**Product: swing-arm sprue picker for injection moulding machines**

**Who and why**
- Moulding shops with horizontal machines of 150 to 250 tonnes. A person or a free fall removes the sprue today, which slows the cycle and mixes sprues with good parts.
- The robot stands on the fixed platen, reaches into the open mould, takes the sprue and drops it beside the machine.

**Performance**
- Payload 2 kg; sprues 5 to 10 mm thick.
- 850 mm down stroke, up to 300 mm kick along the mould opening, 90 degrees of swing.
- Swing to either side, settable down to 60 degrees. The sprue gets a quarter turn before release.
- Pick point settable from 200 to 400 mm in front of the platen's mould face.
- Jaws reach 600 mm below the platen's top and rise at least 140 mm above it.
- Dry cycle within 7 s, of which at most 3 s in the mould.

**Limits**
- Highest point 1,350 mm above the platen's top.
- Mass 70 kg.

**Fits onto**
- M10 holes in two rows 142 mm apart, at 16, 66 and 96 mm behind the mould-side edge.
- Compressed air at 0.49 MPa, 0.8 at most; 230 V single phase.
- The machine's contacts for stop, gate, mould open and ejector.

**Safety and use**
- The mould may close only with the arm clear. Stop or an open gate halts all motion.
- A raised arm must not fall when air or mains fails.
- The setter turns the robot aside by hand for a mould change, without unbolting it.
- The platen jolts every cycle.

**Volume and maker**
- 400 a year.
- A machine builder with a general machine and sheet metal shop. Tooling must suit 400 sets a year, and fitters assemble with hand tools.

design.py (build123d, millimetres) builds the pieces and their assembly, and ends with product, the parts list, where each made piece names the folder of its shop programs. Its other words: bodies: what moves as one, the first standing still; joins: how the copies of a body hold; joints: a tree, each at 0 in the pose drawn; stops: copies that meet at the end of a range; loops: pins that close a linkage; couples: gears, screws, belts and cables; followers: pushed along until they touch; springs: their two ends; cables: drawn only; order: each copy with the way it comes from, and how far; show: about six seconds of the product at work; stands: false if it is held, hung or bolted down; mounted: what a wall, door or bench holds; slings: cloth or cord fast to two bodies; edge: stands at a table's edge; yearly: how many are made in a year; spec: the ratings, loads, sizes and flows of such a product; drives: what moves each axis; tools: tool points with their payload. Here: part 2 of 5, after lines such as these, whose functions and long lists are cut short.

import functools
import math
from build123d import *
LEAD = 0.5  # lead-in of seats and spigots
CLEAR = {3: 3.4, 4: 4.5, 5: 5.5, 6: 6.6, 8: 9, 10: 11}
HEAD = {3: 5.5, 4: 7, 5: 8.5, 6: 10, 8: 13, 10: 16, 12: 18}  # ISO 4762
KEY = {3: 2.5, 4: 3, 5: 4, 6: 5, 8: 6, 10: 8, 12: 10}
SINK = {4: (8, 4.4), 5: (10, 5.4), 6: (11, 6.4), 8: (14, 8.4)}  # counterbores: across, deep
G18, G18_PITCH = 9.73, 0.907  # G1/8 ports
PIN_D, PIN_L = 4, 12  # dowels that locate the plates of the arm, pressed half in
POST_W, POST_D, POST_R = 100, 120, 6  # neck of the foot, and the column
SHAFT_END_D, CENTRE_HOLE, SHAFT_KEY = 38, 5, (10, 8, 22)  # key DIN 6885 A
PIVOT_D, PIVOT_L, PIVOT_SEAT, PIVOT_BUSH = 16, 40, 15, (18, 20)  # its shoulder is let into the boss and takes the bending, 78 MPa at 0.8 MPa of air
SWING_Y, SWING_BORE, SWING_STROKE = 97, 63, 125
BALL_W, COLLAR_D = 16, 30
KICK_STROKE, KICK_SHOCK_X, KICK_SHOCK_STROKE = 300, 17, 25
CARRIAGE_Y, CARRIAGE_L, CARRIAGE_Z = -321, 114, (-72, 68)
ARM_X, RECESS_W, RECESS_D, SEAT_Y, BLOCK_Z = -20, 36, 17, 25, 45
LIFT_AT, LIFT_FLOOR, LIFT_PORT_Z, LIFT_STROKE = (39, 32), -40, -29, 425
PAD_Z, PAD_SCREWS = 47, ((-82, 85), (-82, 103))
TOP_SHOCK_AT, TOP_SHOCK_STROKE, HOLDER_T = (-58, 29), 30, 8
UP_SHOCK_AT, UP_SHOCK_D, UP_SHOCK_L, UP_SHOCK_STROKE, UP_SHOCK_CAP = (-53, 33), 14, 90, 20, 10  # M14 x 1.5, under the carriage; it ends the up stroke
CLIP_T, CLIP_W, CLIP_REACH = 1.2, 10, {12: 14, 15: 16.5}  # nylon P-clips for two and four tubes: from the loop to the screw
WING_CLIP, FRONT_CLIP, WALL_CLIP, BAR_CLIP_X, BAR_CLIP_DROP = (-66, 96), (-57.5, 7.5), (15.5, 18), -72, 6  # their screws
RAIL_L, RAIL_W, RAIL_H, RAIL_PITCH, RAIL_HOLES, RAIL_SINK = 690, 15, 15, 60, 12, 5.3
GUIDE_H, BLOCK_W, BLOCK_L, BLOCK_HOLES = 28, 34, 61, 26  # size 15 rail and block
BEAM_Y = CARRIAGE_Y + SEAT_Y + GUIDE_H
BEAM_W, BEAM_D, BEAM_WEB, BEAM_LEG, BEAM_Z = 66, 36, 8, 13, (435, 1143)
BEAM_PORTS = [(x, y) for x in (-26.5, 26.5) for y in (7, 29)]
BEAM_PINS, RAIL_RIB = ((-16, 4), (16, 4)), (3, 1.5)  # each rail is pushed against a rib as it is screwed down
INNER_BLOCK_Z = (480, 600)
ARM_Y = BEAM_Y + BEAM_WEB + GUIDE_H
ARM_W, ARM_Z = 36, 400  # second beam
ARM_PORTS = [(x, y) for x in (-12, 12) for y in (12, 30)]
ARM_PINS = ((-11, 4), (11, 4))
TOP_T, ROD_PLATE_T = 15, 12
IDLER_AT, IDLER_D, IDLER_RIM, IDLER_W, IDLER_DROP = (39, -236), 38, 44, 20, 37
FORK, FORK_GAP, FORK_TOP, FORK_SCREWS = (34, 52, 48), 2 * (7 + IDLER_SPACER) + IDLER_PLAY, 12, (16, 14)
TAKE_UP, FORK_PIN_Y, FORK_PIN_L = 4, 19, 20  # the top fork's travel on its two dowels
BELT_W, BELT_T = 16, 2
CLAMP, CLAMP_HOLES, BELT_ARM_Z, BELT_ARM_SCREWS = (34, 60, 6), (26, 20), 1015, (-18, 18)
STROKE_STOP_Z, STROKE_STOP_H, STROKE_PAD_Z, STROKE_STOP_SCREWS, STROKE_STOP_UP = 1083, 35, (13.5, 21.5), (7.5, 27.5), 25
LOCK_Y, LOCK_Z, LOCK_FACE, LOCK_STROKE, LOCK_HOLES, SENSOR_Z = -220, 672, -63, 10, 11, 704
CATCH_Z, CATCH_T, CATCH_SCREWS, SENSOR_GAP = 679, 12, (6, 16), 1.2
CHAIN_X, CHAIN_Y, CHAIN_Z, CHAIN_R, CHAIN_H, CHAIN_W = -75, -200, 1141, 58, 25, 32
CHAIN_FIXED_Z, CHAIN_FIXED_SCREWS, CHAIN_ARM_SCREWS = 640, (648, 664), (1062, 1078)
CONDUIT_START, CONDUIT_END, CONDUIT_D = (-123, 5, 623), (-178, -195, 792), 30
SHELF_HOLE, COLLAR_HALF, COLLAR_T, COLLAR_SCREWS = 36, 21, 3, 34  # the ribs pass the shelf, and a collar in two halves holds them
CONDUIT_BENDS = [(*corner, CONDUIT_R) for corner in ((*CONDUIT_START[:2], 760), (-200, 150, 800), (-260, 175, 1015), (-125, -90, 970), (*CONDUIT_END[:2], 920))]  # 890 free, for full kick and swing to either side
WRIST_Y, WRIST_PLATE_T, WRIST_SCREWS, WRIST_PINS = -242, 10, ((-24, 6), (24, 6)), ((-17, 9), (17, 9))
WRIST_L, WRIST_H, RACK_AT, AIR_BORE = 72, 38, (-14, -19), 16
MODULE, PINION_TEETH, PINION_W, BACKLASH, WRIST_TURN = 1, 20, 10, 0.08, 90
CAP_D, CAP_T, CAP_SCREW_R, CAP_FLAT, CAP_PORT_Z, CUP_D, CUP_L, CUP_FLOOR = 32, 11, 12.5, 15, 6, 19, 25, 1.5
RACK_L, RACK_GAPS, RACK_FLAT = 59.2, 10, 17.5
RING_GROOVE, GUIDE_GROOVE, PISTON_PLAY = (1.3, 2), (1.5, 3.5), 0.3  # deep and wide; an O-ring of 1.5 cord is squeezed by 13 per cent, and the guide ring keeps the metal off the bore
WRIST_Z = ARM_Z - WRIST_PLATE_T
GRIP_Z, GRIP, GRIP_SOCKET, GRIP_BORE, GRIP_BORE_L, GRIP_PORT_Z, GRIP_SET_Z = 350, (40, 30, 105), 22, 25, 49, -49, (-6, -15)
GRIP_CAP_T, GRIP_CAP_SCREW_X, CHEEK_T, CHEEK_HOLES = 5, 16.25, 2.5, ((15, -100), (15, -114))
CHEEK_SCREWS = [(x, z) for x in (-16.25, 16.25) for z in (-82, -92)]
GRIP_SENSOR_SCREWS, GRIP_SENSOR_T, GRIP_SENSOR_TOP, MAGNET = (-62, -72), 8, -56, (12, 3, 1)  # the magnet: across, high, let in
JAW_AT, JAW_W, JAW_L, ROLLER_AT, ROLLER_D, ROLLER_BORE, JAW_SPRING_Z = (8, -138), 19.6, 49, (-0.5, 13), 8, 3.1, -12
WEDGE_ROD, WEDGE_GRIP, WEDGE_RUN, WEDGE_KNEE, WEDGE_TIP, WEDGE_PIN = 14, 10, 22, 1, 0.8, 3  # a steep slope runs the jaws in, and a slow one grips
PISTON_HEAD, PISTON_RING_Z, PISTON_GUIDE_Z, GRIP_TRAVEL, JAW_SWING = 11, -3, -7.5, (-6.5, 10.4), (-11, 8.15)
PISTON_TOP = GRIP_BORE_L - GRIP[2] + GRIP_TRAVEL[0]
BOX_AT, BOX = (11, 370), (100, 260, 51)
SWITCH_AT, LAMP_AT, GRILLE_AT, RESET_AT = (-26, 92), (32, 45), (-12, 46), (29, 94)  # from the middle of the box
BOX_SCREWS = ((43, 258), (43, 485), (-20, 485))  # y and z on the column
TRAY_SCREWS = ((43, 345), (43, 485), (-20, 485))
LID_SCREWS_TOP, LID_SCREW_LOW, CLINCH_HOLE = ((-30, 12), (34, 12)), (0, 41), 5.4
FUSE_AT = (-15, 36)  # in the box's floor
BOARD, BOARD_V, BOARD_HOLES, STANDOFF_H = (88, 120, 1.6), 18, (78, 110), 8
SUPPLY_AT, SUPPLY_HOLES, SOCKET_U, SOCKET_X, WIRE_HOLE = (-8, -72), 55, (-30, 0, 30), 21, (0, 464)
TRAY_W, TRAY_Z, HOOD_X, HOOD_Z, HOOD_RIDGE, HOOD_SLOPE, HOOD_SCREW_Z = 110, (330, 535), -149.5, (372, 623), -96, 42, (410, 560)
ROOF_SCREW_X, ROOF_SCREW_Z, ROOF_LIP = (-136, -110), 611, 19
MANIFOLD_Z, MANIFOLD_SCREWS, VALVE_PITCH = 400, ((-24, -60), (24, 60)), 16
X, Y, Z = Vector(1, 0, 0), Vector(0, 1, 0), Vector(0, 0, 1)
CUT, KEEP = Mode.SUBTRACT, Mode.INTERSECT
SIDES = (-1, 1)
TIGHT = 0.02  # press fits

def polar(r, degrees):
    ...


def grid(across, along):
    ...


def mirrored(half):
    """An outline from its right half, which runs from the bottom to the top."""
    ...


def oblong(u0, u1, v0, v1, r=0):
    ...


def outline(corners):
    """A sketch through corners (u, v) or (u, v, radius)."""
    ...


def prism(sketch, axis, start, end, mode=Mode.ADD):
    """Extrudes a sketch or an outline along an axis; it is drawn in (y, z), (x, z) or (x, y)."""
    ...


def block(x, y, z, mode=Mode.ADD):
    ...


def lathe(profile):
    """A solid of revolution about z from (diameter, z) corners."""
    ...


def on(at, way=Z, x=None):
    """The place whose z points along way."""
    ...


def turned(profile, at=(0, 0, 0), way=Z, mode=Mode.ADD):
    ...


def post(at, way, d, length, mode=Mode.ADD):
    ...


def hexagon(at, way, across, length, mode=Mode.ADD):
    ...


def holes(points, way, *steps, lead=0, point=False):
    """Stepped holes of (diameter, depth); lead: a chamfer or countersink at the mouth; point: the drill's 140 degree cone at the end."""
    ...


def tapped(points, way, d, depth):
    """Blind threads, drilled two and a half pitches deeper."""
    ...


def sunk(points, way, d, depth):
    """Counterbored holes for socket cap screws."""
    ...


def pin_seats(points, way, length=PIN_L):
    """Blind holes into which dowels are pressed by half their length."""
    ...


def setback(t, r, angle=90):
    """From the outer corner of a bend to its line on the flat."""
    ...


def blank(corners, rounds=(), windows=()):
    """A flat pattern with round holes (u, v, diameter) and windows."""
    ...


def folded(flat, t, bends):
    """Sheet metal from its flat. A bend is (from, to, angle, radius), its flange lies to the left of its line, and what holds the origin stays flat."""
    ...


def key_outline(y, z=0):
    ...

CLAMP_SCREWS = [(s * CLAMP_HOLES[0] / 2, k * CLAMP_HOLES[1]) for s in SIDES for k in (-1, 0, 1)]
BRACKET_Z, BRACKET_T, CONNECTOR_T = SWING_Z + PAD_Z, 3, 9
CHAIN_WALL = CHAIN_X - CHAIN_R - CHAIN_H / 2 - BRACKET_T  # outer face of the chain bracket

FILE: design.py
def chain_bracket_flat():
    """u runs along y, v up the wall that the chain lies on; the origin is 80 above the base."""
    t, r, low = BRACKET_T, BRACKET_T, -80
    back, top, front, heel = setback(t, r), low + CONDUIT_END[2] - BRACKET_Z, -CHAIN_W / 2 - r - t, 45  # the wide heel bears a hand's push at the top
    base = lambda s: low + 2 * back - s
    shelf = lambda s: top - 2 * back + s
    lip = lambda s: front + 2 * back - s
    edge = front + r + t + 2
    corners = [(heel, base(84), 3), (heel, low + 16, 5), (20, low + 50, 10), (20, shelf(9)), (28, shelf(9)), (28, shelf(58), 3), (-17, shelf(58), 3), (-17, shelf(9)), (edge, shelf(9)), (edge, top - 10),
               (lip(8), top - 10), (lip(8), top + 24), (lip(13), top + 24), (lip(24), top - 14), (lip(24), low + 10), (edge, low + 10), (edge, base(9)), (-45, base(9)), (-45, base(84), 3)]
    u, v = CONDUIT_END[1] - CHAIN_Y, shelf(CHAIN_WALL + t - CONDUIT_END[0])
    rounds = [(u, v, SHELF_HOLE), *[(u + a, v + b, 3) for a, b in grid(COLLAR_SCREWS, COLLAR_SCREWS)], *[(0, low + z - BRACKET_Z, CLEAR[4]) for z in CHAIN_FIXED_SCREWS], (WALL_CLIP[0], low + WALL_CLIP[1], 4),
              *[(CARRIAGE_Y + y - CHAIN_Y, base(x - CHAIN_WALL), CLEAR[6]) for x, y in PAD_SCREWS]]
    return blank(corners, rounds), t, [((front + back, low + 10), (front + back, top - 10), 90, r), ((heel, low + back), (edge, low + back), 90, r), ((edge, top - back), (20, top - back), -90, r)]


def make_chain_bracket():
    return folded(*chain_bracket_flat())


def conduit_collar_flat():
    """One half; it lies between two ribs of the conduit."""
    with BuildSketch() as flat:
        add(blank(oblong(-COLLAR_HALF, COLLAR_HALF, 0.2, COLLAR_HALF, 2), [(s * COLLAR_SCREWS / 2, COLLAR_SCREWS / 2, CLEAR[3]) for s in SIDES]))
        Circle(CONDUIT_D / 2 + 0.2, mode=CUT)
    return flat.sketch.face(), COLLAR_T, []


def make_conduit_collar():
    return folded(*conduit_collar_flat())


def lock_bracket_flat():
    """The origin is on the lock pin; u runs toward the front."""
    t, r, low = BRACKET_T, BRACKET_T, BRACKET_Z + BRACKET_T - LOCK_Z
    back = setback(t, r)
    foot = lambda s: low + 2 * back - s
    rounds = [(0, 0, 12), (0, SENSOR_Z - LOCK_Z, 8), *[(s * LOCK_HOLES, s * LOCK_HOLES, CLEAR[5]) for s in SIDES], *[(LOCK_Y - CARRIAGE_Y - y, foot(LOCK_FACE - x), CLEAR[6]) for x, y in PAD_SCREWS]]
    return blank([(-19, foot(34), 3), (25, foot(34), 3), (25, 20, 3), (10, 44, 3), (-10, 44, 3), (-19, 20, 3)], rounds), t, [((25, low + back), (-19, low + back), 90, r)]


def make_lock_bracket():
    return folded(*lock_bracket_flat())


# ---------------------------------------------------------------- arm

RAIL_SCREW_Z = [(RAIL_L - RAIL_PITCH * (RAIL_HOLES - 1)) / 2 + RAIL_PITCH * k for k in range(RAIL_HOLES)]
BEAM_L = BEAM_Z[1] - BEAM_Z[0]
INNER_BLOCK_SCREWS = [(x, at + z) for at in INNER_BLOCK_Z for x, z in grid(BLOCK_HOLES, BLOCK_HOLES)]
FORK_AT = (IDLER_AT[0] - ARM_X, IDLER_AT[1] - BEAM_Y)  # from the middle of the first beam's face
FORK_HOLES = [(FORK_AT[0] + x, FORK_AT[1] + y) for x, y in grid(*FORK_SCREWS)]
FORK_PINS = [(FORK_AT[0], FORK_AT[1] + s * FORK_PIN_Y) for s in SIDES]
RIB_CORNERS = [(-RAIL_W / 2 - RAIL_RIB[0], 0), (-RAIL_W / 2 - RAIL_RIB[0], -RAIL_RIB[1]), (-RAIL_W / 2, -RAIL_RIB[1]), (-RAIL_W / 2, 0)]


def beam_section():
    out, leg = BEAM_W / 2, BEAM_W / 2 - BEAM_LEG
    return outline(RIB_CORNERS + mirrored([(out, 0, 2), (out, BEAM_D, 2), (leg, BEAM_D, 1), (leg, 23, 1), (out - 5, 23, 2), (out - 5, 13, 2), (leg, 13, 1), (leg, BEAM_WEB, 1)]))


def make_first_beam():
    with BuildPart() as beam:
        prism(beam_section(), "Z", 0, BEAM_L)
        holes([(0, 0, BEAM_L - z) for z in RAIL_SCREW_Z], Y, (4, BEAM_WEB))
        holes([(x, -RAIL_RIB[1], z - BEAM_Z[0]) for x, z in INNER_BLOCK_SCREWS], Y, (SINK[4][0], SINK[4][1] + RAIL_RIB[1]), (CLEAR[4], BEAM_WEB + RAIL_RIB[1]))
        tapped([(*p, 0) for p in BEAM_PORTS], Z, 5, 16)
        tapped([(*p, BEAM_L) for p in BEAM_PORTS], -Z, 5, 16)
        pin_seats([(*p, 0) for p in BEAM_PINS], Z)
        pin_seats([(*p, BEAM_L) for p in BEAM_PINS], -Z)
    return beam.part


def arm_section():
    half = ARM_W / 2
    return blank(RIB_CORNERS + mirrored([(half, 0, 1.5), (half, ARM_W, 1.5)]), windows=[mirrored([(7, 8, 1.5), (7, 17, 1), (half - 3, 17, 1.5), (half - 3, 25, 1.5), (7, 25, 1), (7, ARM_W - 3, 1.5)])])


def make_second_beam():
    half, front, rear = ARM_W / 2, ARM_PORTS[0][1], ARM_PORTS[1][1]
    with BuildPart() as beam:
        prism(arm_section(), "Z", 0, RAIL_L)
        holes([(0, 0, z) for z in RAIL_SCREW_Z], Y, (4, 8))
        tapped([(*p, 0) for p in ARM_PORTS], Z, 5, 16)
        pin_seats([(*p, 0) for p in ARM_PINS], Z)
        holes([(half, rear, BELT_ARM_Z + z - ARM_Z) for z in BELT_ARM_SCREWS], -X, (5, half - 6))
        holes([(-half, rear, z - ARM_Z) for z in CHAIN_ARM_SCREWS] + [(-half, front, CATCH_Z + z - ARM_Z) for z in CATCH_SCREWS], X, (4, half - 6))
    return beam.part


def make_top_plate():
    with BuildPart() as plate:
        prism([(-39, 0), (-8, 0, 4.5), (-8, -9, 2), (8, -9, 2), (8, 0, 4.5), (71, 0), (76, 5), (76, 68), (71, 73), (35, 73), (30, 68), (30, 49, 6), (-39, 49), (-44, 44), (-44, 5)], "Z", 0, TOP_T)
        sunk([(*p, TOP_T) for p in BEAM_PORTS + FORK_HOLES], -Z, 5, TOP_T)
        holes([(*FORK_AT, TOP_T)], -Z, (5, TOP_T))
        holes([(*p, 0) for p in BEAM_PINS + tuple(FORK_PINS)], Z, (PIN_D + TIGHT, FORK_PIN_L / 2 + 1), point=True)
        holes([(76, FORK_AT[1] + 6 + s * 13, TOP_T / 2 - 2) for s in SIDES], -X, (4.2, 3), point=True)
    return plate.part


def make_rod_plate():
    """One ear takes the piston rod, and the other meets the absorber of the up stroke."""
    (x, y), (u, v) = [(p[0] - ARM_X, CARRIAGE_Y + p[1] - BEAM_Y) for p in (LIFT_AT, UP_SHOCK_AT)]
    with BuildPart() as plate:
        prism([(-34, 12, 6), (u - 9, -2, 6), (u - 9, v - 9, 8), (u + 9, v - 9, 8), (u + 9, -2, 6), (x - 20, -2, 6), (x - 14, y - 14, 8), (76, y - 14, 8), (76, 58, 3), (40, 58, 3), (36, BEAM_D, 4), (19.5, BEAM_D), (19.5, 32, 3.5), (11, 32), (11, 18, 3.5), (-11, 18, 3.5), (-11, 32),
               (-19.5, 32, 3.5), (-19.5, BEAM_D), (-34, BEAM_D, 2)], "Z", -ROD_PLATE_T, 0)
        sunk([(*p, -ROD_PLATE_T) for p in BEAM_PORTS + FORK_HOLES], Z, 5, ROD_PLATE_T)
        holes([(x, y, 0)], -Z, (10.5, ROD_PLATE_T))
        holes([(*p, 0) for p in BEAM_PINS + tuple(FORK_PINS)], -Z, (PIN_D + TIGHT, ROD_PLATE_T))
    return plate.part


AXLE_L = 25


def make_idler_fork():
    """Hangs from z = 0; the axle lies along x. Four screws draw the top fork up its dowels to tension the belt, and a set screw between them locks it."""
    w, d, h = FORK
    with BuildPart() as fork:
        prism(mirrored([(d / 2 - 12, -h, 3), (d / 2, 10 - h, 3), (d / 2, 0)]), "X", -w / 2, w / 2)
        block((-FORK_GAP / 2, FORK_GAP / 2), (-d, d), (-h, -FORK_TOP), CUT)
        holes([(-w / 2, 0, -IDLER_DROP)], X, (13.5, w / 2 + FORK_GAP / 2 - AXLE_L), (8, w / 2), (6, w))
        holes([(*p, 0) for p in grid(*FORK_SCREWS)], -Z, (5, FORK_TOP))
        holes([(0, s * FORK_PIN_Y, 0) for s in SIDES], -Z, (PIN_D - TIGHT, FORK_TOP))
        holes([(w / 2, s * 15, -FORK_TOP / 2 - 1) for s in SIDES], -X, (7, 4), point=True)
    return fork.part


def make_idler():
    out, inner = IDLER_W / 2, BELT_W / 2 + 0.5
    with BuildPart() as idler:
        turned([(18, -out), (IDLER_RIM, -out), (IDLER_RIM, -inner), (IDLER_D, -inner), (IDLER_D, inner), (IDLER_RIM, inner), (IDLER_RIM, out), (23, out), (21.99, out - LEAD), (21.99, -7), (18, -7)])  # seat for two 608 bearings
    return idler.part


def make_belt_clamp():
    w, h, t = CLAMP
    with BuildPart() as clamp:
        prism(oblong(-w / 2, w / 2, -h / 2, h / 2, 2), "Y", 0, t + BELT_T)
        block((-BELT_W / 2 - 0.5, BELT_W / 2 + 0.5), (0, 0.8 * BELT_T), (-h, h), CUT)  # squeezes the belt by a fifth
        holes([(x, 0, z) for x, z in CLAMP_SCREWS], Y, (CLEAR[4], t + BELT_T))
    return clamp.part


BELT_REAR = IDLER_AT[1] + IDLER_D / 2
BELT_ARM_X = IDLER_AT[0] - ARM_X - ARM_W / 2


def make_belt_arm():
    """The origin is on the second beam's side, in the plane of the belt."""
    w, h, t = CLAMP
    with BuildPart() as arm:
        prism([(0, -t - 1), (BELT_ARM_X + w / 2, -t - 1), (BELT_ARM_X + w / 2, 0), (t, 0), (t, 21), (0, 21)], "Z", -h / 2, h / 2)
        holes([(BELT_ARM_X + x, 0, z) for x, z in CLAMP_SCREWS], -Y, (4, t + 1))
        holes([(0, ARM_Y + ARM_PORTS[1][1] - BELT_REAR, z) for z in BELT_ARM_SCREWS], X, (CLEAR[5], t))
    return arm.part


STOP_GRIP, STOP_SCREW_Y, STOP_SPLIT, STOP_HEEL, STOP_FRONT = RAIL_W / 2 - 0.01, -23.2, 7, (-33, -31), -35  # the jaw rocks on its heel; two M6 hold it with 3 kN
STOP_RIB = [(STOP_GRIP, -10.8), (STOP_GRIP - 1, -10.8), (STOP_GRIP - 1, -8.2), (STOP_GRIP, -8.2)]  # runs in the rail's ball track


def make_stroke_stop():
    """The origin is on the first beam's face, under the middle of the rail."""
    x, y = TOP_SHOCK_AT[0] - ARM_X, CARRIAGE_Y + TOP_SHOCK_AT[1] - BEAM_Y
    with BuildPart() as stop:
        prism([(-16, -5), (-16, STOP_FRONT), (-3, STOP_FRONT), (-3, STOP_HEEL[0]), (STOP_SPLIT, STOP_HEEL[0]), (STOP_SPLIT, -RAIL_H - 0.5), (-STOP_GRIP, -RAIL_H - 0.5), *[(-u, v) for u, v in STOP_RIB], (-STOP_GRIP, -5)],
              "Z", 0, STROKE_STOP_H)
        prism([(-12, -5), (-20, -5, 4), (x - 11, y + 9, 9), (x - 11, y - 9, 8), (x + 7, y - 9, 5), (x + 13, y + 2, 5), (-16, y + 2, 4.5), (-16, STOP_FRONT), (-12, STOP_FRONT)], "Z", *STROKE_PAD_Z)
        sunk([(-16, STOP_SCREW_Y, z) for z in STROKE_STOP_SCREWS], X, 6, 16 + STOP_SPLIT)
    return stop.part


def make_stop_jaw():
    with BuildPart() as jaw:
        prism([(17, -5), (STOP_GRIP, -5), *reversed(STOP_RIB), (STOP_GRIP, STOP_HEEL[1]), (STOP_SPLIT, STOP_HEEL[1]), (STOP_SPLIT, STOP_FRONT), (17, STOP_FRONT)], "Z", 0, STROKE_STOP_H)
        holes([(17, STOP_SCREW_Y, z) for z in STROKE_STOP_SCREWS], -X, (6, 17 - STOP_GRIP))
    return jaw.part


def make_lock_catch():
    """Rests on the lock pin; its ramp pushes the pin back as the arm rises."""
    with BuildPart() as catch:
        prism([(0, 0), (0, 46), (7 - CATCH_T, 46), (-CATCH_T, 30), (-CATCH_T, 0)], "Y", -6, 6)
        sunk([(-CATCH_T, 0, z) for z in CATCH_SCREWS], X, 4, CATCH_T)
    return catch.part


# ---------------------------------------------------------------- wrist and gripper

WRIST_PORTS = [(x, ARM_Y + y - WRIST_Y) for x, y in ARM_PORTS]
WRIST_TUBE_Y, TUBE_BUSH = ARM_Y + 21 - WRIST_Y, (13, 15, 19, 1)  # bore, hole, flange and its thickness
WRIST_BEARING_Z = (-6, -35)  # two 6901


def make_wrist_plate():
    with BuildPart() as plate:
        prism(mirrored([(32, -22, 4), (32, 16, 4), (20, 30, 6), (20, 47, 2)]), "Z", 0, WRIST_PLATE_T)
        sunk([(*p, 0) for p in WRIST_PORTS], Z, 5, WRIST_PLATE_T)
        holes([(*p, 0) for p in WRIST_SCREWS], Z, (6, WRIST_PLATE_T))
        holes([(0, 0, 0)], Z, (20, 1.5))
        holes([(*p, 0) for p in WRIST_PINS + tuple((x, ARM_Y + y - WRIST_Y) for x, y in ARM_PINS)], Z, (PIN_D + TIGHT, WRIST_PLATE_T))
        holes([(0, WRIST_TUBE_Y, WRIST_PLATE_T)], -Z, (TUBE_BUSH[2] + 1, TUBE_BUSH[3] + 0.2), (TUBE_BUSH[1], WRIST_PLATE_T))
    return plate.part


def make_wrist_housing():
    with BuildPart() as housing:
        prism([(-30, -WRIST_H, 12), (15, -WRIST_H), (15, 0), (-30, 0, 12)], "X", -WRIST_L / 2, WRIST_L / 2)
        for side in SIDES:
            holes([(side * WRIST_L / 2, *RACK_AT)], X * -side, (CUP_D, WRIST_L), lead=0.3)
            tapped([(side * WRIST_L / 2, RACK_AT[0], RACK_AT[1] + s * CAP_SCREW_R) for s in SIDES], X * -side, 3, 10)
        holes([(0, 0, 0)], -Z, (24 - TIGHT, -WRIST_BEARING_Z[1]), (20, WRIST_H), lead=0.3)
        sunk([(*p, -WRIST_H) for p in WRIST_SCREWS], Z, 6, WRIST_H)
        pin_seats([(*p, 0) for p in WRIST_PINS], -Z)
    return housing.part


def groove(bore, z, size):
    """In the outline of a piston, from below."""
    d, root, half = bore - PISTON_PLAY, bore - 2 * size[0], size[1] / 2
    return [(d, z - half), (root, z - half), (root, z + half), (d, z + half)]


def make_wrist_cap():
    """A cup that is the cylinder for one end of the rack. It slides over the rings by a 20 degree lead-in, so they never meet the pinion's window."""
    d = CUP_D - 0.06
    with BuildPart() as cap:
        turned([(0, CUP_FLOOR), (AIR_BORE, CUP_FLOOR), (AIR_BORE, 1.4 - CUP_L), (AIR_BORE + 1, -CUP_L), (d - 0.8, -CUP_L), (d, 0.4 - CUP_L), (d, 0), (CAP_D, 0), (CAP_D, CAP_T - 1), (CAP_D - 2, CAP_T), (0, CAP_T)])
        holes([(0, 0, CUP_FLOOR)], Z, (4, CAP_PORT_Z + 1.5 - CUP_FLOOR), point=True)
        holes([(0, s * CAP_SCREW_R, CAP_T) for s in SIDES], -Z, (CLEAR[3], CAP_T))
        block((CAP_FLAT, CAP_D), (-CAP_D, CAP_D), (0, CAP_T), CUT)  # seat of the elbow's gasket
        holes([(CAP_FLAT, 0, CAP_PORT_Z)], -X, (5, 7), (4.2, CAP_FLAT), point=True)
    return cap.part


RACK_PITCH_Y = -RACK_AT[0] - MODULE * PINION_TEETH / 2
RACK_GAP_X = [(k - (RACK_GAPS - 1) / 2) * math.pi * MODULE for k in range(RACK_GAPS)]
RACK_RING_X, RACK_GUIDE_X = RACK_L / 2 - 3, RACK_L / 2 - 7.2


def make_rack_piston():
    """Lies along x, with its teeth toward +y."""
    d, end, flank = AIR_BORE - PISTON_PLAY, RACK_L / 2, math.tan(math.radians(20))
    half = math.pi * MODULE / 4 + BACKLASH / 2
    grooves = [(-RACK_RING_X, RING_GROOVE), (-RACK_GUIDE_X, GUIDE_GROOVE), (RACK_GUIDE_X, GUIDE_GROOVE), (RACK_RING_X, RING_GROOVE)]
    with BuildPart() as rack:
        turned([(0, -end), (d - 1, -end), (d, LEAD - end), *[p for x, size in grooves for p in groove(AIR_BORE, x, size)], (d, end - LEAD), (d - 1, end), (0, end)], way=X)
        block((-RACK_FLAT, RACK_FLAT), (RACK_PITCH_Y + MODULE, d), (-d, d), CUT)
        for x in RACK_GAP_X:
            prism([(x + s * (half + h * flank), RACK_PITCH_Y + h) for s, h in ((-1, MODULE), (-1, -1.25 * MODULE), (1, -1.25 * MODULE), (1, MODULE))], "Z", -d, d, CUT)
    return rack.part


def pinion_sketch():
    """Involute teeth, one of them on +x."""
    pitch, angle = MODULE * PINION_TEETH / 2, math.radians(20)
    base, root, tip = pitch * math.cos(angle), pitch - 1.25 * MODULE, pitch + MODULE
    involute = lambda a: math.tan(a) - a
    half = lambda r: math.degrees((math.pi * MODULE / 2 - BACKLASH) / (2 * pitch) + involute(angle) - involute(math.acos(min(1, base / r))))
    edges = []
    for k in range(PINION_TEETH):
        spot = lambda r, a: Vector(*polar(r, a + 360 * k / PINION_TEETH))
        for s in SIDES:
            edges += [Edge.make_line(spot(root, s * half(base)), spot(base, s * half(base))), Edge.make_three_point_arc(*[spot(r, s * half(r)) for r in (base, pitch, tip)])]
        edges += [Edge.make_three_point_arc(spot(tip, -half(tip)), spot(tip, 0), spot(tip, half(tip))),
                  Edge.make_three_point_arc(spot(root, half(base)), spot(root, 180 / PINION_TEETH), spot(root, 360 / PINION_TEETH - half(base)))]
    return Face(Wire.combine(edges)[0])


PINION_Z = (RACK_AT[1] - PINION_W / 2, RACK_AT[1] + PINION_W / 2)
PINION_END = GRIP_Z - GRIP_SOCKET + 0.5 - WRIST_Z
PINION_FLAT = (GRIP_Z - WRIST_Z + GRIP_SET_Z[1] - 3.5, GRIP_Z - WRIST_Z + GRIP_SET_Z[0] + 3.5)


def make_wrist_pinion():
    upper, lower = WRIST_BEARING_Z[0], WRIST_BEARING_Z[1] + 6
    end = 12 - 0.05  # leaves room for the anodising of the gripper's socket
    with BuildPart() as pinion:
        turned([(0, PINION_END), (11, PINION_END), (end, PINION_END + LEAD), (end, lower - 8), (12, lower - 7), (12, lower), (15, lower), (15, upper), (12, upper), (12, -LEAD), (11, 0), (0, 0)])
        prism(pinion_sketch(), "Z", *PINION_Z)
        block((5, 8), (-8, 8), PINION_FLAT, CUT)
    return pinion.part


def make_gripper_body():
    w, t, h = GRIP
    with BuildPart() as body:
        prism(oblong(-w / 2, w / 2, -t / 2, t / 2, 3), "Z", -h, 0)  # its round corners turn past the wrist's tubes
        holes([(0, 0, 0)], -Z, (12, GRIP_SOCKET), lead=LEAD)
        holes([(0, 0, -h)], Z, (GRIP_BORE, GRIP_BORE_L), (MAGNET[0] + 2, GRIP_BORE_L + MAGNET[1]), (6, GRIP_BORE_L + 10), lead=LEAD, point=True)
        holes([(-w / 2, 0, GRIP_PORT_Z)], X, (5, 7), (4.2, w / 2), point=True)
        holes([(w / 2, 0, z) for z in GRIP_SET_Z], -X, (5, w / 2 - 4))
        holes([(x, -t / 2, z) for x, z in CHEEK_SCREWS], Y, (3, t))
        tapped([(s * GRIP_CAP_SCREW_X, 0, -h) for s in SIDES], Z, 3, 6.5)
        tapped([(w / 2, 0, z) for z in GRIP_SENSOR_SCREWS], -X, 3, 4.5)
    return body.part


def make_gripper_cap():
    w, t, _ = GRIP
    with BuildPart() as cap:
        prism(oblong(-w / 2, w / 2, 0.1 - t / 2, t / 2 - 0.1, 2), "Z", -GRIP_CAP_T, 0)
        holes([(0, 0, 0)], -Z, (WEDGE_ROD, GRIP_CAP_T), lead=0.3)
        holes([(s * GRIP_CAP_SCREW_X, 0, 0) for s in SIDES], -Z, (CLEAR[3], GRIP_CAP_T))
    return cap.part


WEDGE_PIN_Z = JAW_AT[1] + ROLLER_AT[1]


def wedge_flank():
    """Tip, knee and top of the wedge's right flank, from the piston's top; its slow slope touches the roller."""
    x, z, _ = Vector(JAW_AT[0] + ROLLER_AT[0], WEDGE_PIN_Z - PISTON_TOP) + Vector(*polar(ROLLER_D / 2, 180 - WEDGE_GRIP))
    slow, steep = (math.tan(math.radians(a)) for a in (WEDGE_GRIP, WEDGE_RUN))
    knee, top = (x - slow * WEDGE_KNEE, z - WEDGE_KNEE), WEDGE_ROD / 2 + 0.2
    return [(WEDGE_TIP, knee[1] - (knee[0] - WEDGE_TIP) / steep), knee, (top, z + (top - x) / slow)]


def make_gripper_piston():
    """Its rod ends in a flat wedge, on which each roller bears along its whole width: 890 MPa at 0.49 MPa of air."""
    d, rod, flank = GRIP_BORE - PISTON_PLAY, WEDGE_ROD - 0.06, wedge_flank()
    end = flank[0][1]
    with BuildPart() as piston:
        turned([(0, end), (rod - 1, end), (rod, end + LEAD), (rod, -PISTON_HEAD), (d, -PISTON_HEAD), *groove(GRIP_BORE, PISTON_GUIDE_Z, GUIDE_GROOVE), *groove(GRIP_BORE, PISTON_RING_Z, RING_GROOVE),
                (d, -LEAD), (d - 1, 0), (0, 0)])
        for side in SIDES:
            prism([(side * x, z) for x, z in [*flank, (flank[-1][0], end)]], "Y", -rod, rod, CUT)
        holes([(0, 0, 0)], -Z, (MAGNET[0] + 0.1, MAGNET[2]))
        holes([(0, -WEDGE_ROD / 2, WEDGE_PIN_Z - PISTON_TOP)], Y, (WEDGE_PIN, WEDGE_ROD))
    return piston.part


def cheek_flat():
    """The origin is between the jaws' pins. The wedge's cross pin runs in the slot, through which wedge and rollers are greased."""
    half, r = GRIP[0] / 2, WEDGE_PIN / 2 + 0.15
    rounds = [*[(s * JAW_AT[0], 0, 4 - TIGHT) for s in SIDES], *[(x, z - JAW_AT[1], CLEAR[3]) for x, z in (*CHEEK_SCREWS, *CHEEK_HOLES)]]
    slot = oblong(-r, r, ROLLER_AT[1] - GRIP_TRAVEL[1] - r - 0.5, ROLLER_AT[1] - GRIP_TRAVEL[0] + r + 0.5, r)
    return blank(mirrored([(12, -7, 3), (half, 10, 3), (half, 61, 2)]), rounds, [slot]), CHEEK_T, []


def make_gripper_cheek():
    return folded(*cheek_flat())


JAW_FACE, JAW_POCKET, JAW_HUB, JAW_PAD = -0.5, 3, (7, GRIP[1] - 0.4), (Vector(-1.8, -30), Vector(-1, -JAW_L))  # the pads are parallel on a sprue of 10, and hook under a thinner one
JAW_ROOT_R, JAW_GAP = 6.5, 8  # the hollows of its inner face take a cutter of 12; the roller runs in the gap
JAW_GROOVE_DEEP, JAW_GROOVE_Y = 1.2, [2.8 * (k - 2.5) for k in range(6)]
JAW_NOTCH_D, JAW_NOTCHES = 2.5, [JAW_PAD[0] + (JAW_PAD[1] - JAW_PAD[0]).normalized() * (2 + 3 * k) for k in range(6)]


def jaw_groove():
    """The ends of the root of a V-groove along the pad."""
    top, tip = (Vector(p.X + JAW_GROOVE_DEEP, 0, p.Y) for p in JAW_PAD)
    way = (tip - top).normalized()
    return top - way * 6, tip + way * 2


def make_jaw():
    """The right jaw, about its pin; the left is the same, turned round."""
    x, z = ROLLER_AT
    with BuildPart() as jaw:
        prism([tuple(JAW_PAD[1])[:2], (3.6, -JAW_L, 2), (6.5, -28, 10), (5.5, 2, 6), (x + 3.4, z + 3.4, 3), (x - 3.4, z + 3.4, 3), (-4.5, -3, 4), (JAW_FACE, -7, JAW_ROOT_R), (JAW_FACE, -25, JAW_ROOT_R), tuple(JAW_PAD[0])[:2]],
              "Y", -JAW_W / 2, JAW_W / 2)
        post((0, -JAW_HUB[1] / 2, 0), Y, *JAW_HUB)
        holes([(p.X, -JAW_W / 2, p.Y) for p in JAW_NOTCHES], Y, (JAW_NOTCH_D, JAW_W))
        start, end = jaw_groove()
        for y in JAW_GROOVE_Y:  # notches and V-grooves cross, and leave points that bite along the arm and along the kick
            extrude(on(start + Y * y, end - start, Y) * outline([(0, 0), (1.4, -1.4), (-1.4, -1.4)]), amount=(end - start).length, dir=(end - start).normalized(), mode=CUT)
        block((-8, 8), (-JAW_GAP / 2, JAW_GAP / 2), (z - 5, z + 5), CUT)
        holes([(0, -JAW_HUB[1] / 2, 0)], Y, (4.05, JAW_HUB[1]))
        holes([(x, -JAW_W / 2, z)], Y, (3 - TIGHT, JAW_W))
        holes([(JAW_FACE - 1, 0, JAW_SPRING_Z)], X, (8, JAW_POCKET + 1))
    return jaw.part


def make_roller():
    with BuildPart() as roller:
        turned([(ROLLER_BORE, -3.9), (ROLLER_D - 0.6, -3.9), (ROLLER_D, -3.6), (ROLLER_D, 3.6), (ROLLER_D - 0.6, 3.9), (ROLLER_BORE, 3.9)])
    return roller.part


SPRINGS = {"piston": (1.3, 18.6, 7, 58, PISTON_TOP - PISTON_HEAD + GRIP[2]), "jaw": (0.7, 7.5, 12, 31, 2 * (JAW_AT[0] + JAW_FACE + JAW_POCKET))}  # wire, outside, coils, free and fitted length


def spring(wire, outer, coils, free, fitted):
    with BuildPart() as coil:
        turned([(outer - 2 * wire, 0), (outer, 0), (outer, fitted), (outer - 2 * wire, fitted)])
    return coil.part


def make_piston_spring():
    return spring(*SPRINGS["piston"])


def make_jaw_spring():
    return spring(*SPRINGS["jaw"])


# ---------------------------------------------------------------- boxes

LID_T, PLATE_T = 1.5, 2
BOARD_POSTS = [(u, BOARD_V + v) for u, v in grid(*BOARD_HOLES)]
SUPPLY_SCREWS = [(SUPPLY_AT[0] + s * SUPPLY_HOLES / 2, SUPPLY_AT[1]) for s in SIDES]
GROMMET_HOLE, EARTH_AT, LID_EARTH_AT = 20, (-36, -112), (-105, 24)


def back_plate_flat():
    """u runs along y and v up, from the middle of the box."""
    t, half, end = PLATE_T, BOX[0] / 2 - 3, BOX[1] / 2 - LID_T
    back = setback(t, t)
    flange = lambda s: end - 2 * back + s
    rounds = [*[(y - BOX_AT[0], z - BOX_AT[1], CLEAR[5]) for y, z in BOX_SCREWS], *[(*p, 4.2) for p in BOARD_POSTS], *[(*p, CLEAR[3]) for p in SUPPLY_SCREWS],
              (WIRE_HOLE[0] - BOX_AT[0], WIRE_HOLE[1] - BOX_AT[1], GROMMET_HOLE), (*EARTH_AT, 4),
              *[(u, flange(s), CLINCH_HOLE) for u, s in LID_SCREWS_TOP], (LID_SCREW_LOW[0], -flange(LID_SCREW_LOW[1]), CLINCH_HOLE),
              *[(u, -flange(SOCKET_X), 20.2) for u in SOCKET_U], (FUSE_AT[0], -flange(FUSE_AT[1]), 12.2)]
    corners = [(-half, -flange(48), 5), (half, -flange(48), 5), (half, flange(19), 2), (-half, flange(19), 2)]
    return blank(corners, rounds), t, [((-half, end - back), (half, end - back), 90, t), ((half, back - end), (-half, back - end), 90, t)]


def make_back_plate():
    return folded(*back_plate_flat())


def box_lid_flat():
    """Seen from inside: u runs toward the front."""
    t, r, (w, h, deep) = LID_T, 6, BOX
    side, flap = setback(t, r), setback(t, t)
    line, wall, edge = w / 2 - side, w / 2 - 2 * side + deep - 0.5, h / 2 - t - 0.2
    neck, tongue = w / 2 - r - t, 7
    out = lambda s: h / 2 - 2 * flap + s
    corners = mirrored([(tongue, -out(16), 2), (tongue, -out(7), 1), (neck - 2, -out(7), 1), (neck - 2, 3 - edge), (neck, 3 - edge), (neck, -edge), (wall, -edge), (wall, edge), (neck, edge), (neck, edge - 3), (neck - 2, edge - 3),
                        (neck - 2, out(4)), (w / 2, out(4), 4), (w / 2, out(deep - 0.5))])
    u, v = -SWITCH_AT[0], SWITCH_AT[1]
    slots = [oblong(-GRILLE_AT[0] - (reach := round(math.sqrt(22**2 - k**2))), reach - GRILLE_AT[0], GRILLE_AT[1] + k - 1.5, GRILLE_AT[1] + k + 1.5, 1.5) for k in range(-18, 19, 6)]
    rounds = [(-LAMP_AT[0], LAMP_AT[1], 16.2), (2 * side - w / 2 - LID_EARTH_AT[1], LID_EARTH_AT[0], 4), (-RESET_AT[0], RESET_AT[1], 7.2), *[(-a, out(deep - s), CLEAR[4]) for a, s in LID_SCREWS_TOP], (-LID_SCREW_LOW[0], -out(deep - LID_SCREW_LOW[1]), CLEAR[4])]
    bends = [((2 - neck, h / 2 - flap), (neck - 2, h / 2 - flap), 90, t), ((neck - 2, flap - h / 2), (2 - neck, flap - h / 2), 90, t), ((line, edge), (line, -edge), 90, r), ((-line, -edge), (-line, edge), 90, r)]
    return blank(corners, rounds, [oblong(u - 11, u + 11, v - 14.25, v + 14.25), *slots]), t, bends


def make_box_lid():
    return folded(*box_lid_flat())


TRAY_MID, HOOD_MID, HOOD_SCREW_IN = sum(TRAY_Z) / 2, sum(HOOD_Z) / 2, 11.5
WALL_SCREWS = [*[(HOOD_X + HOOD_SCREW_IN, z) for z in HOOD_SCREW_Z], *[(x, ROOF_SCREW_Z) for x in ROOF_SCREW_X]]  # x and z on the tray's walls: two for the hood, two for the roof


def valve_tray_flat():
    """u runs toward the front and v up."""
    t = PLATE_T
    back, deep = setback(t, t), -HOOD_X - POST_W / 2
    wall = lambda d, z, *r: (TRAY_W / 2 - 2 * back + d, z - TRAY_MID, *r)
    ridge, top, inset = -HOOD_RIDGE - POST_W / 2 - 1, HOOD_Z[1] - 3, deep - 3.3
    corners = mirrored([wall(inset - HOOD_Z[0] + TRAY_Z[0], TRAY_Z[0]), wall(inset, HOOD_Z[0]), wall(inset, top, 2), wall(ridge + 0.5, top), wall(7, top - (ridge - 6.5) * math.tan(math.radians(HOOD_SLOPE))), wall(7, TRAY_Z[1])])
    rounds = [*[(-y, z - TRAY_MID, CLEAR[5]) for y, z in TRAY_SCREWS], *[(-y, MANIFOLD_Z + z - TRAY_MID, CLINCH_HOLE) for y, z in MANIFOLD_SCREWS], (-WIRE_HOLE[0], WIRE_HOLE[1] - TRAY_MID, GROMMET_HOLE),
              *[(s * wall(-x - POST_W / 2, z)[0], z - TRAY_MID, CLINCH_HOLE) for s in SIDES for x, z in WALL_SCREWS]]
    line, low, high = TRAY_W / 2 - back, TRAY_Z[0] - TRAY_MID, TRAY_Z[1] - TRAY_MID
    return blank(corners, rounds), t, [((line, high), (line, low), 90, t), ((-line, low), (-line, high), 90, t)]


def make_valve_tray():
    return folded(*valve_tray_flat())


def valve_hood_flat():
    """Seen from inside: u runs along y and v up. Nothing passes through it, so it comes off with all tubes in place."""
    t, r = LID_T, 3
    half, end, lip = TRAY_W / 2 + t, (HOOD_Z[1] - HOOD_Z[0]) / 2, (HOOD_SCREW_Z[0] - 16 - HOOD_MID, HOOD_SCREW_Z[1] + 16 - HOOD_MID)
    side, chin = setback(t, t), setback(t, r, 45)
    reach, relief = half - 2 * side + 20, half - 2 * t - 1.5
    corners = mirrored([(half, 2 * chin - end - 56, 2), (half, lip[0] - 2), (relief, lip[0] - 2), (relief, lip[0]), (reach, lip[0], 2), (reach, lip[1], 2), (relief, lip[1]), (relief, lip[1] + 2), (half, lip[1] + 2), (half, end, 2)])
    rounds = [(s * (half - 2 * side + HOOD_SCREW_IN), z - HOOD_MID, CLEAR[4]) for s in SIDES for z in HOOD_SCREW_Z]
    return blank(corners, rounds), t, [((half - side, lip[1]), (half - side, lip[0]), 90, t), ((side - half, lip[0]), (side - half, lip[1]), 90, t), ((half, chin - end), (-half, chin - end), 45, r)]


def make_valve_hood():
    return folded(*valve_hood_flat())

def valve_roof_flat():
    """Seen from below: u runs along y and v toward the column, from the conduit's middle. It stays on the tray and carries the conduit."""
    t, r = LID_T, 3
    half, side, slope = TRAY_W / 2 + t, setback(t, t), setback(t, r, HOOD_SLOPE)
    edge, ridge = HOOD_X + t + 0.3 - CONDUIT_START[0], HOOD_RIDGE - CONDUIT_START[0] - slope
    lip, relief, down = ridge - 6, half - 2 * t - 1.5, lambda s: half - 2 * side + s
    corners = mirrored([(down(ROOF_LIP), edge, 2), (down(ROOF_LIP), lip, 2), (relief, lip), (relief, lip + 2), (half, lip + 2), (half, ridge - slope + 55, 2)])
    rounds = [(CONDUIT_START[1], 0, 32.3), *[(s * down(HOOD_Z[1] - ROOF_SCREW_Z), x - CONDUIT_START[0], CLEAR[4]) for s in SIDES for x in ROOF_SCREW_X]]
    return blank(corners, rounds), t, [((-half, ridge), (half, ridge), HOOD_SLOPE, r), ((half - side, lip), (half - side, edge), 90, t), ((side - half, edge), (side - half, lip), 90, t)]


def make_valve_roof():
    return folded(*valve_roof_flat())


def make_control_board():
    w, h, t = BOARD
    with BuildPart() as board:
        block((-w / 2, w / 2), (-h / 2, h / 2), (0, t))
        holes([(*p, 0) for p in grid(*BOARD_HOLES)], Z, (3.2, t))
    return board.part


# ---------------------------------------------------------------- standard parts

def socket(top, key, deep):
    hexagon((0, 0, top), -Z, key, deep, CUT)


def shank(d, length, top=0):
    return [(0, -length), (0.8 * d, -length), (d, 0.1 * d - length), (d, top)]


@functools.cache
def cap_screw(d, length):
    with BuildPart() as screw:
        turned([*shank(d, length), (HEAD[d], 0), (HEAD[d], 0.9 * d), (HEAD[d] - 0.2 * d, d), (0, d)])
        socket(d, KEY[d], 0.55 * d)
    return screw.part


@functools.cache
def flat_screw(d, length):
    with BuildPart() as screw:
        turned([*shank(d, length, -0.62 * d), (2.24 * d, 0), (0, 0)])
        socket(0, 0.6 * d, 0.4 * d)
    return screw.part


@functools.cache
def button_screw(d, length):
    with BuildPart() as screw:
        turned([*shank(d, length), (1.9 * d, 0), (1.9 * d, 0.08 * d), (1.3 * d, 0.55 * d, 0.5 * d), (0, 0.55 * d)])
        socket(0.55 * d, 0.6 * d, 0.33 * d)
    return screw.part


@functools.cache
def set_screw(d, length):
    with BuildPart() as screw:
        turned([*shank(d, length), (0, 0)])
        socket(0, d / 2, 0.5 * d)
    return screw.part


@functools.cache
def shoulder_screw(d, length, thread, threaded, head, high):
    with BuildPart() as screw:
        turned([*shank(thread, threaded), (d - 0.02, 0), (d - 0.02, length), (head, length), (head, length + high), (0, length + high)])
        socket(length + high, d / 2, 0.6 * high)
    return screw.part


@functools.cache
def nut(d, across, high):
    with BuildPart() as part:
        hexagon((0, 0, 0), Z, across, high)
        edge = min(0.09 * across, 0.4 * high)
        turned([(d, 0), (across, 0), (1.3 * across, edge), (1.3 * across, high - edge), (across, high), (d, high)], mode=KEEP)
    return part.part


def hexagon_bolt(d, length, across, high):
    with BuildPart() as bolt:
        add(nut(d, across, high))
        turned([*shank(d, length, high), (0, high)])
    return bolt.part


def p_clip(d):
    """Its legs lie on z = 0 about the screw; the tubes run along y, on its -x side."""
    centre = (-CLIP_REACH[d], -CLIP_W / 2, d / 2 + CLIP_T)
    with BuildPart() as clip:
        post(centre, Y, d + 2 * CLIP_T, CLIP_W)
        prism([(centre[0], -CLIP_W / 2), (5, -CLIP_W / 2, 4), (5, CLIP_W / 2, 4), (centre[0], CLIP_W / 2)], "Z", 0, 2 * CLIP_T)
        post(centre, Y, d, CLIP_W, CUT)
        holes([(0, 0, 0)], Z, (4.4, 2 * CLIP_T))
    return clip.part


def lock_nut(d, across, high, overall):
    """With a nylon insert."""
    with BuildPart() as part:
        add(nut(d, across, high))
        turned([(d, high), (0.94 * across, high), (0.8 * across, overall), (d, overall)])
    return part.part


def make_clinch_nut():
    with BuildPart() as part:
        turned([(4, -0.9), (CLINCH_HOLE, -0.9), (CLINCH_HOLE, 0), (7.9, 0), (7.9, 2), (4, 2)])
    return part.part


def make_tube_bush():
    """Its flange is shut in under the second beam."""
    bore, hole, flange, t = TUBE_BUSH
    with BuildPart() as bush:
        turned([(bore, -WRIST_PLATE_T + 0.2), (hole - 0.1, -WRIST_PLATE_T + 0.2), (hole - 0.1, -t - 0.2), (flange, -t - 0.2), (flange, -0.2), (bore, -0.2)])
    return bush.part


@functools.cache
def sleeve(bore, outside, length):
    with BuildPart() as part:
        turned([(bore, 0), (outside, 0), (outside, length), (bore, length)])
    return part.part


def guide_ring(bore):
    """Split, so that it opens over the piston; its middle is on z = 0."""
    deep, half = GUIDE_GROOVE[0], GUIDE_GROOVE[1] / 2 - 0.05
    with BuildPart() as ring:
        turned([(bore - 2 * deep, -half), (bore - 0.06, -half), (bore - 0.06, half), (bore - 2 * deep, half)])
        block((0, bore), (-0.6, 0.6), (-half, half), CUT)
    return ring.part


def disc(d, high):
    with BuildPart() as part:
        post((0, 0, 0), Z, d, high)
    return part.part


@functools.cache
def dowel(d, length):
    with BuildPart() as pin:
        turned([(0, 0), (0.8 * d, 0), (d, 0.1 * d), (d, length - 0.1 * d), (0.8 * d, length), (0, length)])
    return pin.part


@functools.cache
def o_ring(bore, cord):
    with BuildPart() as ring:
        Torus((bore + cord) / 2, cord / 2)
    return ring.part


def bearing_rings(bore, outside, width):
    """Inner and outer ring; the outer carries the seals."""
    split = bore + (outside - bore) * 0.32
    with BuildPart() as outer:
        turned([(split + 0.1, 0.3), (outside - 0.3 * (outside - bore), 0.3), (outside - 0.3 * (outside - bore), 0), (outside - 0.8, 0), (outside, 0.4), (outside, width - 0.4), (outside - 0.8, width),
                (outside - 0.3 * (outside - bore), width), (outside - 0.3 * (outside - bore), width - 0.3), (split + 0.1, width - 0.3)])
    with BuildPart() as inner:
        turned([(bore + 0.8, 0), (split, 0), (split, width), (bore + 0.8, width), (bore, width - 0.4), (bore, 0.4)])
    return inner.part, outer.part


def make_parallel_key():
    with BuildPart() as key:
        prism(key_outline(0), "X", 0, SHAFT_KEY[1])
    return key.part


# bore, outside, length, end caps, stroke, nose and its length, rod, its thread and the thread's length, rod's tip when in, rod out as drawn, ports
CYLINDERS = {"swing": (SWING_BORE, 67, 212, 28, SWING_STROKE, 30, 18, 20, 12, 28, 51, 0, (-16, -198)),
             "kick": (25, 30, 361, 22, KICK_STROKE, 22, 22, 10, 10, 22, 57, KICK_SHOCK_STROKE, (-11, -349)),
             "lift": (32, 39, 497, 22, LIFT_STROKE + 5, 24, 22, 12, 10, 22, 68, 2, (-11, -486))}  # the absorbers stop the lift short of both caps
SWING_SHOULDER, PORT_FLAT = 232, 1.5


def air_cylinder(name):
    """Barrel and rod: the shoulder is on z = 0, the rod points to +z and the ports to +x."""
    bore, outside, length, cap, stroke, nose, nose_l, rod_d, thread, threaded, tip, out, ports = CYLINDERS[name]
    with BuildPart() as barrel:
        turned([(0, -length), (outside - 2, -length), (outside, 1 - length), (outside, cap - length - 1), (outside - 0.6, cap - length), (outside, cap - length + 1), (outside, -cap - 1), (outside - 0.6, -cap), (outside, 1 - cap), (outside, 0), (nose, 0), (nose, nose_l),
                (rod_d + 0.1, nose_l), (rod_d + 0.1, -cap), (bore, -cap), (bore, cap - length), (0, cap - length)])
        holes([(outside / 2, 0, z) for z in ports], -X, (18, PORT_FLAT), (G18, PORT_FLAT + 5.5))
        if name == "swing":
            prism(mirrored([(17, -SWING_SHOULDER - 17, 16), (17, 1 - length)]), "Y", -12, 12)
            holes([(0, -12, -SWING_SHOULDER)], Y, (PIVOT_BUSH[0], 24))
            post((0, outside / 2 - 4, ports[1]), Y, 22, 18)  # the end lock
        else:
            holes([(*polar(outside / 2 - 4.5, 45 + 90 * k), -length) for k in range(4)], Z, (4, 4))
            for z in ports:  # spanner flats and cushion needles
                block((-outside, PORT_FLAT - outside / 2), (-outside, outside), (z - 8, z + 8), CUT)
                holes([(PORT_FLAT - outside / 2, 0, z)], X, (6, 3))
            for side in SIDES * (name == "lift"):
                block((-outside, outside), sorted((side * (outside / 2 - PORT_FLAT), side * outside)), (-length, cap - length - 4), CUT)
    face = out - cap - stroke
    with BuildPart() as rod:
        turned([(0, out + cap - length), (bore - 0.1, out + cap - length), (bore - 0.1, face), (rod_d, face), *([(rod_d, out + tip - threaded), (thread, out + tip - threaded)] if rod_d > thread else []), (thread, out + tip), (0, out + tip)])
    return barrel.part, rod.part


def rod_end():
    """Female rod end M12: its eye and its ball, with the bore along y."""
    with BuildPart() as eye:
        post((0, -6, 0), Y, 30, 12)
        turned([(0, -50), (17.5, -50), (17.5, -24), (11, -12), (0, -12)])
        hexagon((0, 0, -50), Z, 19, 6.5)
        Sphere(11.15, mode=CUT)
        holes([(0, 0, -50)], Z, (12, 22))
    with BuildPart() as ball:
        Sphere(11.1)
        block((-12, 12), (-BALL_W / 2, BALL_W / 2), (-12, 12), KEEP)
        holes([(0, -BALL_W / 2, 0)], Y, (12.02, BALL_W))
    return eye.part, ball.part


def shock_absorber(d, length, stroke, out):
    """The threaded body ends on z = 0. The plunger's cap stands out so far when free; it lands on the body's end, as a solid stop, 1 before the piston would reach its floor."""
    rod, bore, tail, cap = 0.3 * d, 0.6 * d, 0.85 * d, 0.9 * d
    with BuildPart() as body:
        turned([(0, -length), (tail - 1, -length), (tail, 1 - length), (tail, 9 - length), (d, 10 - length), (d, -1), (cap, 0), (rod + 0.1, 0), (rod + 0.1, -10), (bore, -10), (bore, -17 - stroke), (0, -17 - stroke)])
    with BuildPart() as plunger:
        turned([(0, -16), (bore - 0.1, -16), (bore - 0.1, -10), (rod, -10), (rod, stroke), (cap, stroke), (cap, out, 3), (0, out)])
    return body.part, plunger.part


def rail_section(play=0):
    w, n, h = RAIL_W / 2 + play, 5.5 + play, RAIL_H
    return mirrored([(w, play), (w, -6.7), (n, -8), (n, -11), (w, -12), (w, 0.8 - h - play), (w - 0.8, -h - play)][::-1])


def make_rail():
    """Stands along z, with its seat on y = 0 and its head toward -y."""
    with BuildPart() as rail:
        prism(rail_section(), "Z", 0, RAIL_L)
        holes([(0, -RAIL_H, z) for z in RAIL_SCREW_Z], Y, (7.5, RAIL_SINK), (4.5, RAIL_H))
    return rail.part


def make_rail_block():
    with BuildPart() as part:
        block((-BLOCK_W / 2, BLOCK_W / 2), (-GUIDE_H, -4.3), (-20, 20))
        block((0.5 - BLOCK_W / 2, BLOCK_W / 2 - 0.5), (1 - GUIDE_H, -4.3), (-BLOCK_L / 2, BLOCK_L / 2))
        prism(rail_section(0.05), "Z", -BLOCK_L, BLOCK_L, CUT)
        holes([(x, -GUIDE_H, z) for x, z in grid(BLOCK_HOLES, BLOCK_HOLES)], Y, (4, 5.5))
    return part.part


IDLER_Z = (BEAM_Z[0] + IDLER_DROP, BEAM_Z[1] - TAKE_UP - IDLER_DROP)


def make_belt():
    loop = lambda r: oblong(-r, r, -r, IDLER_Z[1] - IDLER_Z[0] + r, r)
    with BuildPart() as belt:
        prism(blank(loop(IDLER_D / 2 + BELT_T), windows=[loop(IDLER_D / 2)]), "X", -BELT_W / 2, BELT_W / 2)
    return belt.part


def make_floating_joint():
    with BuildPart() as joint:
        turned([*shank(10, 25), (24, 0), (24, 22), (16, 24), (0, 24)])
        hexagon((0, 0, 24), Z, 17, 10)
        holes([(0, 0, 34)], -Z, (10, 16))
    return joint.part


CHAIN_LINKS = 9  # in the half turn


def make_cable_chain():
    """About the centre of its bow: two cheeks with their pin holes, cross bars inside and out, and a connector at each end."""
    pitch, half, wall = math.pi * CHAIN_R / CHAIN_LINKS, CHAIN_H / 2, 3
    left, right, out, inner = CHAIN_FIXED_Z - CHAIN_Z, ARM_Z + RAIL_L + 0.5 - CHAIN_Z, CHAIN_R + half, CHAIN_R - half
    band = [(-out, left), (-inner, left), (-inner, inner, inner), (inner, inner, inner), (inner, right), (out, right), (out, out, out), (-out, out, out)]
    links = [((-CHAIN_R, -pitch * k), 180) for k in range(1, int(-(left + 36) / pitch) + 1)] + [(polar(CHAIN_R, a := 180 * k / CHAIN_LINKS), a) for k in range(CHAIN_LINKS + 1)] + [((CHAIN_R, -pitch * k), 0) for k in (1, 2)]
    cheek, side = blank(band, [(*p, 5) for p, _ in links]), CHAIN_W / 2
    bars = [Pos(*p) * Rot(0, 0, a) * outline(oblong(s * (half - 1.6) - 1.2, s * (half - 1.6) + 1.2, -3.5, 3.5)) for p, a in links for s in SIDES]
    tongue = ARM_X - ARM_W / 2 - CHAIN_X
    with BuildPart() as chain:
        prism(cheek, "Y", -side, wall - side)
        prism(cheek, "Y", side - wall, side)
        prism(Sketch(bars), "Y", wall - side, side - wall)
        block((-out, CONNECTOR_T - out), (-side, side), (left, left + 32))
        holes([(-out, 0, z - CHAIN_Z) for z in CHAIN_FIXED_SCREWS], X, (4, CONNECTOR_T))
        block((tongue - 3, inner + 1), (-side, side), (right, right + 6))
        block((tongue - 3, tongue), (-side, side), (CHAIN_ARM_SCREWS[0] - 8 - CHAIN_Z, right))
        holes([(tongue - 3, ARM_Y + ARM_PORTS[1][1] - CHAIN_Y, z - CHAIN_Z) for z in CHAIN_ARM_SCREWS], X, (CLEAR[4], 3))
    return chain.part


CONDUIT_RIB, CONDUIT_PITCH, CONDUIT_TAIL = 34.5, 9, 43
CONDUIT_CORNERS = [Vector(*CONDUIT_START) + Z * 8, *[Vector(*bend[:3]) for bend in CONDUIT_BENDS], Vector(*CONDUIT_END) - Z * CONDUIT_TAIL]
CONDUIT_WAYS = [(b - a).normalized() for a, b in zip(CONDUIT_CORNERS, CONDUIT_CORNERS[1:])]


def conduit_bends():
    """Corner, way in, way out, angle and radius of each bend."""
    return [(p, a, b, a.get_angle(b), bend[3]) for p, a, b, bend in zip(CONDUIT_CORNERS[1:], CONDUIT_WAYS, CONDUIT_WAYS[1:], CONDUIT_BENDS)]


def make_conduit():
    """Where it lies on the robot; the collar under the chain bracket's shelf sits between two ribs."""
    edges, last = [], CONDUIT_CORNERS[0]
    for p, a, b, angle, r in conduit_bends():
        back = r * math.tan(math.radians(angle / 2))
        edges += [Edge.make_line(last, p - a * back), Edge.make_tangent_arc(p - a * back, a, last := p + b * back)]
    path = Wire([*edges, Edge.make_line(last, CONDUIT_CORNERS[-1])])
    first = path.length - (CONDUIT_TAIL - BRACKET_T - COLLAR_T / 2 + CONDUIT_PITCH / 2) % CONDUIT_PITCH
    spots = [(first - CONDUIT_PITCH * k) / path.length for k in range(int((first - 28) / CONDUIT_PITCH) + 1)]
    rib = lathe([(CONDUIT_D - 2, -2.5), (CONDUIT_RIB, -1.6), (CONDUIT_RIB, 1.6), (CONDUIT_D - 2, 2.5)])
    with BuildPart() as conduit:
        sweep(Pos(CONDUIT_CORNERS[0]) * Face(Wire.make_circle(CONDUIT_D / 2), [Wire.make_circle(CONDUIT_D / 2 - 2)]), path)
        add([Location(Plane(path @ t, z_dir=path % t)) * rib for t in spots])
    return conduit.part
